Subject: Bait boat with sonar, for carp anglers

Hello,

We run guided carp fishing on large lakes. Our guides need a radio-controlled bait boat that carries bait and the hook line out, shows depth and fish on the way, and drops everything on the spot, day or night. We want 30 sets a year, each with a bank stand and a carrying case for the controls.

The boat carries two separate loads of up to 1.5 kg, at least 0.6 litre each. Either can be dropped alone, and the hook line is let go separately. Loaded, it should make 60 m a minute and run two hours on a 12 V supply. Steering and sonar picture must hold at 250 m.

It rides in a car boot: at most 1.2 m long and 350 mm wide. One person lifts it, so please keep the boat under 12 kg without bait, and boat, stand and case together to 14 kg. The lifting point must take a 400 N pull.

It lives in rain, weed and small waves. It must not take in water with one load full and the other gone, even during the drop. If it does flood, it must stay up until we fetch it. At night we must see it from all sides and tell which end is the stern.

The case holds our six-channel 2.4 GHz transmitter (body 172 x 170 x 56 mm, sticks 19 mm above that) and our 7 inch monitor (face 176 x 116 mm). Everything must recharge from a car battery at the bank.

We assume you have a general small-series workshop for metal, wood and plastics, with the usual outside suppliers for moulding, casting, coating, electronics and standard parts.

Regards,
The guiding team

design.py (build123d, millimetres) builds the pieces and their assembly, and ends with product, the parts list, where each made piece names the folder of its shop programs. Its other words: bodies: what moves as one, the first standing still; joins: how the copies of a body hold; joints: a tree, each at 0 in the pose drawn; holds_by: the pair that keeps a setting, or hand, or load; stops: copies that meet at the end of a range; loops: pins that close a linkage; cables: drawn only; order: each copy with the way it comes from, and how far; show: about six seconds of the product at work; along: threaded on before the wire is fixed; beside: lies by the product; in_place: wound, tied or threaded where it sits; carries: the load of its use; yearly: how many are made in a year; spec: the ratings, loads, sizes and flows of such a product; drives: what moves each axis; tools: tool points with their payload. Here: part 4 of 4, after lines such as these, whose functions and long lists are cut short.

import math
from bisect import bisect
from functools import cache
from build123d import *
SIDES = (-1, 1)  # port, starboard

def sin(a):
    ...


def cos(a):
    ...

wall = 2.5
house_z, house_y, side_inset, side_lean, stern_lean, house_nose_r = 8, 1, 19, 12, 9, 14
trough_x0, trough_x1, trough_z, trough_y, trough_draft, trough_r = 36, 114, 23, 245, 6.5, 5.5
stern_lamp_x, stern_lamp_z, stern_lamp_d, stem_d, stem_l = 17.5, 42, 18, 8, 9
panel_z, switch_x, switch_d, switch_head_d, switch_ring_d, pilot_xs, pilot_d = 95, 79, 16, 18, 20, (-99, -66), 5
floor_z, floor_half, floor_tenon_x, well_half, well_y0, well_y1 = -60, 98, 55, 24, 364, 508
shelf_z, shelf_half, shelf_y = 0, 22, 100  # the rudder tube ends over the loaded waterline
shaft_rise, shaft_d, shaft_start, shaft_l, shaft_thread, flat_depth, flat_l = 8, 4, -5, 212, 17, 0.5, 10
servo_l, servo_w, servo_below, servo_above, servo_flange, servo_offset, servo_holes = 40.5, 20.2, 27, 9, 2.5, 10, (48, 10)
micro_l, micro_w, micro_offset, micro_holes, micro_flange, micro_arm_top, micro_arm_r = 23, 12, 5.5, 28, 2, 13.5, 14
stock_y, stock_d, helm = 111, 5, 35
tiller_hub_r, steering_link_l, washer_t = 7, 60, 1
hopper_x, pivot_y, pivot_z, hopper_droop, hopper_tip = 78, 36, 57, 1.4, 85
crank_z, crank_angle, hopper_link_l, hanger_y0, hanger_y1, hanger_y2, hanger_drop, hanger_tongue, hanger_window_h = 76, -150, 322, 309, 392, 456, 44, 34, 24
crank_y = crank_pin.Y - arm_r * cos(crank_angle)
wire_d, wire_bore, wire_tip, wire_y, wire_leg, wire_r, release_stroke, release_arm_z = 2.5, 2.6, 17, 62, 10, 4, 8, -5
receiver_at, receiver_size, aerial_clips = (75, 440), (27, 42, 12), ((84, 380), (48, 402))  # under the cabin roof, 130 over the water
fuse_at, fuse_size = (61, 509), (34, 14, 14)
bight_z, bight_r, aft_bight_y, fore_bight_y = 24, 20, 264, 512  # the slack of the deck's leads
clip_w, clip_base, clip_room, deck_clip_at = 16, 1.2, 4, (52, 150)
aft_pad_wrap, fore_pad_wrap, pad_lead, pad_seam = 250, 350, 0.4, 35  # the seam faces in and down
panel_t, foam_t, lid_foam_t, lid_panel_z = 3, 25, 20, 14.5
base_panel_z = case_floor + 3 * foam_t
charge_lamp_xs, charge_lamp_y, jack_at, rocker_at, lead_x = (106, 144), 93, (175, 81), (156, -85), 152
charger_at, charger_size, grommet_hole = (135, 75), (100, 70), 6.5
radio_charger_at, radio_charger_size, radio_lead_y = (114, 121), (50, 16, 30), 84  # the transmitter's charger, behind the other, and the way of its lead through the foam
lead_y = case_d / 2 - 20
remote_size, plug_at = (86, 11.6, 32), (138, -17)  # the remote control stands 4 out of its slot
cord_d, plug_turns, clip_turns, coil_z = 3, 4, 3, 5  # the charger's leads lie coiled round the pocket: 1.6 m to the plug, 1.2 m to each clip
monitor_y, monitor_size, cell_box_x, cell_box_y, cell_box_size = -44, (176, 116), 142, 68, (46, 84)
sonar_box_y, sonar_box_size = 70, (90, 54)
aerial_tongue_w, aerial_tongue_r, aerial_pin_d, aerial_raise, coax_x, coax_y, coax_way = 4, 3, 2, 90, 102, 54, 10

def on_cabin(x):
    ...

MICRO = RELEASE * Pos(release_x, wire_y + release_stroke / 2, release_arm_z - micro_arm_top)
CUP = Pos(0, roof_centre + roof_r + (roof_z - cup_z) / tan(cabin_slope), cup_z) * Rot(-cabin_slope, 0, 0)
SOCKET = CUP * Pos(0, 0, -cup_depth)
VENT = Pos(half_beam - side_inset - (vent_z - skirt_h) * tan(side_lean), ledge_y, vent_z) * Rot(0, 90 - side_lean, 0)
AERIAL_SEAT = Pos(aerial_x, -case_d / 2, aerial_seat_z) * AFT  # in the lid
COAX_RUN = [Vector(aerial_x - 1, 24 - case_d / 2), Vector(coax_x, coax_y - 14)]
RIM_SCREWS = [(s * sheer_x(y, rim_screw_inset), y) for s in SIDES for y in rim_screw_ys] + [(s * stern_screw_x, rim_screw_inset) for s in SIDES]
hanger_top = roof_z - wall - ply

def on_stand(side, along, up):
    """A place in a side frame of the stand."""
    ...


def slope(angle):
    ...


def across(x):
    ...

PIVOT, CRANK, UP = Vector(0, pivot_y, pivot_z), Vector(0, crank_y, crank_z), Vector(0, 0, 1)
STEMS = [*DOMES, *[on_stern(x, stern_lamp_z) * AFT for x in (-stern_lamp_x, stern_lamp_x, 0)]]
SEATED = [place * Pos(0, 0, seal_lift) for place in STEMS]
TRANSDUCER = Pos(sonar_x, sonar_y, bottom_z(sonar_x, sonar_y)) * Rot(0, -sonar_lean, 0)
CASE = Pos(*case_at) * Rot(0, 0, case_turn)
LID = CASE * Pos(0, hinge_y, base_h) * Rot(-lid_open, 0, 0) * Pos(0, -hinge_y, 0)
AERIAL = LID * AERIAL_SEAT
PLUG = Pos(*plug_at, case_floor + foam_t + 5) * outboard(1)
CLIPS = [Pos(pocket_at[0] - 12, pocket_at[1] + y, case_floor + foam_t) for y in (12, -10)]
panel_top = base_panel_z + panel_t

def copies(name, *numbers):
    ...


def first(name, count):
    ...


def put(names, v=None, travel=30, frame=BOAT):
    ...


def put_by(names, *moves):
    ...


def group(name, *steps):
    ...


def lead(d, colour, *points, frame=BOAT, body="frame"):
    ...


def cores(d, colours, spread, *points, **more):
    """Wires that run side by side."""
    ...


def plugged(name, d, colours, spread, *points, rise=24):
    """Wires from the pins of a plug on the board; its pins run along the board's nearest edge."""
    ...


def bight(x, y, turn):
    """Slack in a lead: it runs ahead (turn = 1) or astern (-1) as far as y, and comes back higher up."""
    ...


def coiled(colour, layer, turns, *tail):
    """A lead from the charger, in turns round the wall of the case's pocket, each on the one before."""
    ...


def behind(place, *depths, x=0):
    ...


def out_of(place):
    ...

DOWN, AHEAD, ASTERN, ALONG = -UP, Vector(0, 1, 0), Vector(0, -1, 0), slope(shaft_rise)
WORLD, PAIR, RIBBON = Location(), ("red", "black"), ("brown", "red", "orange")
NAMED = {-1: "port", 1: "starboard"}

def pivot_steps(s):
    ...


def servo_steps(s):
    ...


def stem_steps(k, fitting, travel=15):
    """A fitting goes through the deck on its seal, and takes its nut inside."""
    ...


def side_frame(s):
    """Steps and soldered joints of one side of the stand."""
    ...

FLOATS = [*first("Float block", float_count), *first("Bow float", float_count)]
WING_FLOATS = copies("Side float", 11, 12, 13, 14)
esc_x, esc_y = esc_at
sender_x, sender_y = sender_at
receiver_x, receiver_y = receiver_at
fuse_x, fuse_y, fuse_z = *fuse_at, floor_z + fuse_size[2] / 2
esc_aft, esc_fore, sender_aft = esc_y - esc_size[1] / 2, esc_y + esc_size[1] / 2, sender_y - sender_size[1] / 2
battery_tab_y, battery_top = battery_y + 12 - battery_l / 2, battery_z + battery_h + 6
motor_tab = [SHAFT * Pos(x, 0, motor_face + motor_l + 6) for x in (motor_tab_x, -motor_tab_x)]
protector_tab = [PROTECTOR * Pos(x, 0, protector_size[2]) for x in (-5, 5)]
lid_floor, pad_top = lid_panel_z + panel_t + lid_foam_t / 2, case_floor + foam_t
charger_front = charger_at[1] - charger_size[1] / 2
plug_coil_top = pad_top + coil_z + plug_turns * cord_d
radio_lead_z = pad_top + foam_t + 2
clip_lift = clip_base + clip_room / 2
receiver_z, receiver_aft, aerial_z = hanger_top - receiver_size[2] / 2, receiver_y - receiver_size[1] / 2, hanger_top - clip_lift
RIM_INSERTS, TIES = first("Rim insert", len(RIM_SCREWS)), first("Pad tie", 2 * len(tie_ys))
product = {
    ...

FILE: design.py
    # Rails: battery, 12 V 9 Ah, through a 20 A fuse beside its terminal, a 15 A self-resetting breaker on the power board, and the main switch, which cuts every drive.
    #   12 V, 15 A: speed controller (motor 2 A at full speed; 9.2 stalled, when the protector on the motor cuts the controller's feed until it has cooled; two 1.5 mm2 leads); both step-downs (3.8 A at the most);
    #     behind a 0.5 A resettable fuse each, sonar sender (0.2 A, which feeds the transducer) and lamps (0.15 A, switched on the board).
    #   6 V, 5 A, first step-down on the board: receiver (0.05 A), starboard hopper servo (2.5 A stalled), release servo (0.6 A).
    #   6 V, 5 A, second step-down: port hopper servo (2.5 A stalled), rudder servo (1 A). Each servo has its own three-core lead and keyed plug.
    #   5 V, 20 mA, regulator on the board: the controller chip, which reads the lamp channel and the battery's volts, and lights the two pilot lamps; its firmware is left out
    #   The receiver sends the throttle straight to the speed controller, and sets it to stop when the signal is lost. The charging socket lies between breaker and switch, behind a 3 A resettable fuse.
    #   Each of the deck's leads has a bight of slack, so that the deck can be lifted 200, or stood on its edge beside the hull, before a plug is pulled.
    #   Case: two 6.4 V packs in series, 12.8 V 0.6 A, through the rocker switch to sonar receiver and monitor. The charger takes 12 V from the case's socket, or by the clips from a car battery;
    #     one bank charges the packs, the other the boat, through the barrel plug. A coax joins the sonar receiver to its aerial, outside the metal lid.
    #     The transmitter's charger takes 0.6 A more from the clips; its lead ends free behind the transmitter, and the plug on it is left out.
    "cables": [
        plugged("battery", 3, PAIR, (0, 0, 0), (60, 385, -14), (94, 440, -24), (99, 492, -46), *[(fuse_x + fuse_size[0] / 2 + x, fuse_y, fuse_z) for x in (10, 0)], rise=28)[0],
        lead(3, "red", *[(fuse_x - fuse_size[0] / 2 - x, fuse_y, fuse_z + z) for x, z in ((0, 0), (12, 4))], (26, 511, -26), (23, 517, 2), (22, battery_tab_y - 8, battery_top + 17), (22, battery_tab_y, battery_top)),
        plugged("battery", 3, PAIR, (0, 0, 0), (37, 400, -8), (5, 495, 2), (-22, battery_tab_y - 8, battery_top + 17), (-22, battery_tab_y, battery_top), rise=28)[1],
        *plugged("switch", 3, ("red", "red"), (-4, 0, 0), (48, 322, -4), (72, 400, 4), *bight(switch_x, fore_bight_y, 1), (switch_x, 380, 52), *behind(on_cabin(switch_x), 36, 21)),
        # The speed controller's red feed runs through the protector on the motor.
        plugged("motor", 3, PAIR[::-1], (-7, 0, 0), (60, 320, -22), (esc_x, esc_aft - 25, floor_z + 10), (esc_x, esc_aft, floor_z + 10), rise=20)[0],
        plugged("motor", 3, PAIR[::-1], (0, 0, 0), (56.5, 320, -22), (60, 400, -28), (60, 466, -28), (36, 488, floor_z + 36), (protector_tab[1].position.X, 503, floor_z + 6), *behind(protector_tab[1], -12, 0), rise=20)[1],
        *[lead(3, colour, (esc_x - 6 + 4 * k, esc_fore, floor_z + 10), (esc_x - 6 + 4 * k, esc_fore + 13, floor_z + 12), (36, 488, floor_z + 20 + 8 * k), (tab.position.X, 503, floor_z + 6), *behind(tab, -12, 0))
          for k, tab, colour in ((0, motor_tab[0], "yellow"), (1, protector_tab[0], "red"), (3, motor_tab[1], "blue"))],
        *plugged("charge", 1.6, PAIR, (2, 0, 0), (25, 334, -2), *bight(24, aft_bight_y, -1), (22, 400, 40), (8, 468, 42), *behind(SOCKET, 30, 13)),
        *plugged("sonar", 1.6, PAIR[::-1], (0, 0, 2), (0, 300, -4), (-30, 380, -20), (sender_x + 12, sender_aft - 18, floor_z + 13), (sender_x + 12, sender_aft, floor_z + 13), rise=34),
        lead(3.5, "black", *behind(TRANSDUCER, -24, -44), (-91, 228, -22), (-90, 300, -36), (sender_x - 12, sender_aft - 35, floor_z + 13), (sender_x - 12, sender_aft - 8, floor_z + 13)),
        *plugged("rudder", 1.2, RIBBON, (0, 0, 1.3), (-30, 232, -22), (-29, 190, -21), (-28, 152, -22), (-15, 138, -22), (-2, 147, -22), (0, stock_y + steering_link_l + servo_offset - servo_l / 2, shelf_z - 22), rise=26),
        *plugged("release", 1.2, RIBBON, (1.3, 0, 0), (-36, 306, 2), *bight(-34, 380, 1), (-26, 310, 36), (-2, 268, 16), (24, 244, 4), (29, 220, 0), (29, 130, -8), (23, 104, -12), *[(MICRO * Pos(0, micro_offset + micro_l / 2 + y, -13)).position for y in (7, 0)], rise=36),
        *[wire for s in SIDES for wire in plugged(f"{NAMED[s]} hopper", 1.2, RIBBON, (1.3, 0, 0), (s * 14 - 22, 324, -2), (s * 40, 400, 4), *bight(s * 42, fore_bight_y, 1), (s * 48, 420, crank_z - 6),
                                                  *[(s * 50, crank_y + servo_l / 2 - servo_offset + y, crank_z) for y in (8, 0)])],
        *plugged("receiver", 1.2, ("brown", "red", "orange", "yellow", "green", "blue", "purple"), (1.4, 0, 0), (-24, 316, -6), (20, 312, 0), (84, 380, 4), *bight(100, fore_bight_y, 1), (84, 464, 52),
                 *[(receiver_x, receiver_y + 12, hanger_top - receiver_size[2] - z) for z in (18, 0)], rise=20),
        *cores(1.2, ("brown", "orange"), (1.3, 0, 0), *[(receiver_x, receiver_y + receiver_size[1] / 2 + y, receiver_z - z) for y, z in ((0, 0), (12, 4))], (84, 490, 70), (92, 470, 48),
               *bight(94, aft_bight_y, -1)[::-1], (94, 340, -4), (92, 376, -30), (esc_x + 11, esc_aft - 18, floor_z + 12), (esc_x + 11, esc_aft, floor_z + 5)),
        # The receiver's two aerials lie at right angles under the roof, and end free.
        lead(1.2, "grey", (aerial_clips[0][0], receiver_aft, receiver_z), *[(aerial_clips[0][0], aerial_clips[0][1] + y, aerial_z) for y in (20, 8, -8, -30)]),
        lead(1.2, "grey", *[(receiver_x - 5, receiver_aft - y, receiver_z) for y in (0, 6)], *[(aerial_clips[1][0] + x, aerial_clips[1][1], aerial_z) for x in (14, 8, -8, -20)]),
        *plugged("roof lamp", 1.3, PAIR, (1.5, 0, 0), (-14, 334, -2), *bight(-20, aft_bight_y, -1), (-20, 400, 40), (-8, 468, 54), *behind(SEATED[0], 28, stem_l)),
        *plugged("bow lamp", 1.3, PAIR, (1.5, 0, 0), (-3, 334, -2), *bight(0, aft_bight_y, -1), (0, 400, 32), (0, 520, 14), (0, 620, 14), (0, 690, 20), (0, 800, 20), (0, 880, 19), (0, 899, 10), *behind(SEATED[1], 21, stem_l)),
        *[wire for k, s in enumerate(SIDES) for wire in plugged(f"{NAMED[s]} lamp", 1.3, PAIR, (0, 0, 1.5), (s * 30 - 20, 372, -2), *bight(s * 88, 450, 1), (s * 86, 330, 30), (s * 72, 270, 12), (s * 56, 230, 12),
                                                                *[(s * deck_clip_at[0], deck_clip_at[1] + y, trough_z - wall - clip_lift) for y in (8, -8)],
                                                                (s * 42, 70, 6), (s * 24, 42, 20), (s * 22, 28, 29), *behind(SEATED[2 + k], 13, stem_l, x=2.5 * s), rise=34)],
        *[wire for x, colour in zip(pilot_xs, ("green", "red")) for wire in plugged(f"{colour} pilot", 1.3, ("black", colour), (2.5, 0, 0), (x / 8, 372, -4), (x, 440, 4), *bight(x - 4, fore_bight_y, 1), (x, 380, 52), *behind(on_cabin(x), 22, wall + 5))],
        *[wire for x, y, z in ((charge_lamp_xs[0], charge_lamp_y, base_panel_z - 5), (charge_lamp_xs[1], charge_lamp_y, base_panel_z - 5), (*jack_at, panel_top - 13))
          for wire in cores(1.3, PAIR, (2.5, 0, 0), (x, y, z), (x, y, pad_top + 25), frame=CASE)],
        lead(3, "black", (*rocker_at, panel_top - 17), (rocker_at[0], rocker_at[1] + 3, pad_top + 20), (rocker_at[0] + 1, rocker_at[1] + 17, pad_top + 5),
             *[(x, y, pad_top + 1.5) for x, y in ((159, -52), (165, -42), (175, -34), (180, -18), (175, -2), (166, 10), (164, 26))], (164, charger_front, pad_top + 4), frame=CASE),
        coiled("black", 0, plug_turns, *[(x, y, plug_coil_top + 1) for x, y in ((120, 6), (64, 6), (52, 2), (49, -6), (53, -14))], (64, plug_at[1], plug_coil_top), *behind(PLUG, 18, 0)),
        *[coiled(colour, plug_turns + 1 + k * (clip_turns + 1), clip_turns, *[(place * Pos(x, y, z)).position for x, y, z in ((38, 6 + 16 * k, 36 + 8 * k), (10, 0, 45), (-24, 0, 46), (-36, 0, 38))])
          for k, (place, colour) in enumerate(zip(CLIPS, ("red", "black")))],
        {"d": 3, "finish": "black rubber", "through": [
            *lead(3, "black", (lead_x, charger_at[1] + charger_size[1] / 2, pad_top + 15), (lead_x, lead_y - 3, pad_top + 24), (lead_x, lead_y, base_panel_z - 5), (lead_x, lead_y, panel_top + 3), frame=CASE)["through"],
            *lead(3, "black", (lead_x, lead_y, lid_panel_z - 3), (lead_x, lead_y, lid_panel_z + 2), (lead_x, lead_y - 0.5, lid_panel_z + 6), (lead_x, lead_y - 9, lid_floor), (lead_x, cell_box_y + cell_box_size[1] / 2 - 2, lid_floor), frame=LID, body="lid")["through"]]},
        *[lead(3, "black", (s * (cell_box_x - cell_box_size[0] / 2 + 2), cell_box_y, lid_floor), (s * sonar_box_size[0] / 2, cell_box_y, lid_floor), frame=LID, body="lid") for s in SIDES],
        lead(2.8, "black", *behind(AERIAL_SEAT, stem_l, stem_l + 6), *[COAX_RUN[0] * (1 - k) + COAX_RUN[1] * k + UP * lid_floor for k in (0, 0.1, 0.9, 1)],
             *[(x, y, lid_floor) for x, y in ((coax_x - 6, coax_y - 3), (coax_x - 18, coax_y), (sonar_box_size[0] / 2, coax_y))], frame=LID, body="lid"),
        lead(4, "black", (0, sonar_box_y - sonar_box_size[1] / 2, lid_floor), (0, monitor_y + monitor_size[1] / 2, lid_floor), frame=LID, body="lid"),
        *cores(1.3, PAIR, (2.5, 0, 0), *[(125, y, pad_top + 12) for y in (charger_at[1] + charger_size[1] / 2, radio_charger_at[1] - radio_charger_size[1] / 2)], frame=CASE),
        lead(2.5, "black", (96, radio_charger_at[1] - radio_charger_size[1] / 2, radio_lead_z), (95, 100, radio_lead_z), (82, radio_lead_y + 2, radio_lead_z), *[(x, radio_lead_y, radio_lead_z) for x in (66, 2)],
             *[(-21 - 14 * sin(45 * k), 79 + 14 * cos(45 * k), radio_lead_z + 0.4 * k) for k in range(15)], frame=CASE),
    ],
    "order": [
        side_frame(-1)[0], side_frame(1)[0],
        put("@port side"), put(first("Cross tube", 2), across(1), 15, WORLD), put("@starboard side", across(1), 15, WORLD),
        *[put(f"Aft pad-{k}", (s * sin(pad_seam), 0, cos(pad_seam)), 20, on_stand(s, 0, 0)) for k, s in enumerate(SIDES, 1)], {"put": first("Fore pad", 2), "in_place": "wound"}, {"put": TIES, "in_place": "tied"},
        group("shelf", put("Steering shelf-1"), put(["Rudder servo-1", "Rudder servo arm-1"], UP, 32), put(first("Shelf screw", 4), UP, 16), put(first("Shelf nut", 4), DOWN, 25)),
        group("frames", put("Floor-1"), put("Aft frame-1", ASTERN, 10), put("Mid frame-1", AHEAD, 10), put("Ballast bar-1", AHEAD, 70), put("Battery tray-1", UP, 10), put("Fore frame-1", AHEAD, 10),
              put("@shelf", UP, 40)),
        group("motor", put("Motor mount-1"), put(["Motor-1", "Motor rotor-1"], ALONG, 25), put(first("Motor screw", 2), -ALONG, 10), put("Motor protector-1", ALONG, 10)),
        group("hanger", put("Servo hanger-1"), *servo_steps(-1), *servo_steps(1)),
        group("deck", put("Deck-1"), put("Roof pad-1", DOWN, 115),
              group("nose", put("Release nose-1"), put("Pin seal-1", -out_of(STEMS[4]), 8), put("Gland ring-1", -out_of(STEMS[4]), 8)), *stem_steps(5, "@nose"),
              *[step for k in (1, 2) for step in (*stem_steps(k, f"Dome lamp-{k}"), *stem_steps(k + 2, [f"Stern lamp-{k}", f"Stern lamp lens-{k}"]))],
              group("well", put("Socket well-1"), put("Charging socket-1", out_of(CUP), 35), put("Stem nut-6", -out_of(CUP), 12)), put("@well", -out_of(CUP), 30),
              put("Socket cap-1", out_of(CUP), 10), put("Breather-1", -out_of(VENT), 5), put("Side float-9", DOWN, 75), put("Side float-10", DOWN, 50),
              put("Switch ring-1", out_of(on_cabin(0)), 5), put("Main switch-1", out_of(on_cabin(0)), 26), put("Switch nut-1", -out_of(on_cabin(0)), 22),
              put(["Green LED-1", "Red LED-1"], -out_of(on_cabin(0)), 12), put("Switch label-1", out_of(on_cabin(0)), 5), put(first("Reflector", 2), ASTERN, 5), put(first("Bumper", 2), UP, 60),
              put("Pivot block-1", DOWN, 75), *pivot_steps(-1), *pivot_steps(1),
              put(first("Post seal", 2), UP, 5), put("Handle-1", UP, 10), put("@hanger", DOWN, 115), put(first("Handle screw", 2), DOWN, 20),
              *[put_by(f"Hopper link-{k}", across(-6.5 * s), AHEAD * 82, DOWN * 90) for k, s in enumerate(SIDES, 1)], put(copies("Link clip", 3, 4, 5, 6), DOWN, 12),
              put_by("Release pin-1", slope(-stern_lean) * 115, DOWN * 30), put(["Release servo-1", "Release servo arm-1"], -out_of(MICRO), 25), put(first("Release screw", 2), -out_of(MICRO), 10),
              put("Gunwale-1", DOWN, 25), {"put": ["Stern fillet-1"], "in_place": "poured"},
              put(RIM_INSERTS, DOWN, 20), put("Deck gasket-1", DOWN, 20), put(["Receiver-1", *first("Cable clip", 4)], DOWN, 105),
              put(["Port hopper-1", "Starboard hopper-1"], slope(90 - hopper_droop), 50), put(first("Tray screw", 4), slope(90 - hopper_droop), 10), put(first("Tray ramp", 2), slope(90 - hopper_droop), 60)),
        group("boat", put("Hull-1"), put("Skeg-1", DOWN, 80),
              put("Drain insert-1", DOWN, 10), put("Drain washer-1", DOWN, 5), put("Drain screw-1", DOWN, 12),
              group("stern tube", put("Stern tube-1"), put("Stern bush-1", -ALONG, 15), put("Shaft seal-1", ALONG, 10), put(["Bearing outer ring-1", "Bearing inner ring-1"], ALONG, 10)),
              put("@stern tube", -ALONG, 160),
              put("@frames", UP, 165), *[put(name, UP, 125) for name in FLOATS],
              put("Transducer pad-1", DOWN, 10), put("Transducer-1", -out_of(TRANSDUCER), 28), put("Transducer pad-2", out_of(TRANSDUCER), 25), put("Large nut-1", out_of(TRANSDUCER), 22),
              put("Propeller shaft-1", -ALONG, 205), *[put_by(name, -ALONG * 20, across(50)) for name in ("Thrust ring-1", "Lock nut-1", "Propeller-1")],
              put("Thrust ring-2", ALONG, 18), put("Coupling-1", ALONG, 15),
              put_by("@motor", ALONG * 14, UP * 70), put(first("Mount screw", 4), UP, 12), put(first("Coupling screw", 2), slope(shaft_rise + 90), 10),
              put("Rudder tube-1", UP, 90), put("Rudder seal-1", UP, 5), put("Rudder washer-1", UP, 5), put("Rudder blade-1", across(1), 20), put("Rudder stock-1", UP, 200), put("Blade pin-1", across(1), 10),
              put("Tiller-1", UP, 12), put("Lever screw-1", across(-1), 10),
              put(first("Link pin", 2), UP, 8), put("Steering link-1", UP, 8), put(first("Link clip", 2), across(1), 10),
              put(first("Spacer", 4), UP, 10), put("Power board-1", UP, 20), put(first("Board screw", 4), UP, 19), put(["Speed controller-1", "Fuse holder-1", "Sonar sender-1"], UP, 30),
              put(first("Side float", 4), UP, 90), put(copies("Side float", 5, 6, 7, 8), UP, 90), put(WING_FLOATS, UP, 90),
              put("Battery-1", UP, 120), {"put": ["Battery strap-1"], "in_place": "threaded"},
              put("@deck", UP, 90), put(first("Rim screw", len(RIM_SCREWS)), DOWN, 16)),
        put("@boat", UP, 200), {"put": ["Strap-1"], "in_place": "tied"},
        group("base panel", put("Base panel-1"), put(["Charging socket-2", "Case switch-1", "Grommet-1"], UP, 22, CASE), put(["Green LED-2", "Red LED-2", "Stem nut-7"], DOWN, 15, CASE)),
        group("lid panel", put("Lid panel-1"), put("Grommet-2", DOWN, 10, LID)),
        group("case", put(["Case base-1", "Case lid-1", "Case handle-1", *first("Base corner", 4), *first("Lid corner", 4), *first("Case latch", 2), *first("Case catch", 2), *first("Strap lug", 2)]),
              *[put(name, UP, 95, CASE) for name in ("Case pad-1", "Lower insert-1", "Case insert-1", "Charger-1", "Transmitter charger-1", "@base panel")],
              put(["Aerial foot-1", "Aerial rod-1"], UP, 12, AERIAL), put("Stem nut-8", DOWN, 10, AERIAL),
              *[put(name, DOWN, 45, LID) for name in (first("Lid block", 4), "Lid insert-1", "Sonar receiver-1", "@lid panel", "Monitor-1", first("Cell box", 2))],
              put([*first("Cell box screw", 2), *first("Lid screw", 4)], DOWN, 12, LID),
              put(["Transmitter-1", "Transmitter face-1", *first("Transmitter stick", 2)], UP, 65, CASE), put(["Monitor remote-1", "Charging plug-1", "Red clip-1", "Black clip-1"], UP, 65, CASE)),
        put("@case", UP, 50, CASE),
    ],
    "beside": ["Case base-1"],
    "show": [
        {"move": {"aerial": aerial_raise}, "seconds": 0.6},
        {"move": {"propeller": 1440, "rudder": helm}, "seconds": 1, "steady": True},
        {"move": {"propeller": 3240, "rudder": -helm}, "seconds": 1.2, "steady": True},
        {"move": {"propeller": 3960, "rudder": 0}, "light": True, "seconds": 0.6},
        {"move": {"port hopper": hopper_tip}, "seconds": 1},
        {"move": {"starboard hopper": hopper_tip, "rig release": release_stroke}, "seconds": 1},
        {"move": {"port hopper": 0, "starboard hopper": 0, "rig release": 0}, "seconds": 1.2},
    ],
    "carries": [{"on": [f"{name} hopper-1"], "newtons": 15} for name in ("Port", "Starboard")],
    "spec": {"grams": 14000,
             "volts": 12, "run_hours": 2, "loads": [{"on": "Handle-1", "newtons": 400, "way": [0, 0, 1]}]},  # three times the weight of boat and bait
}
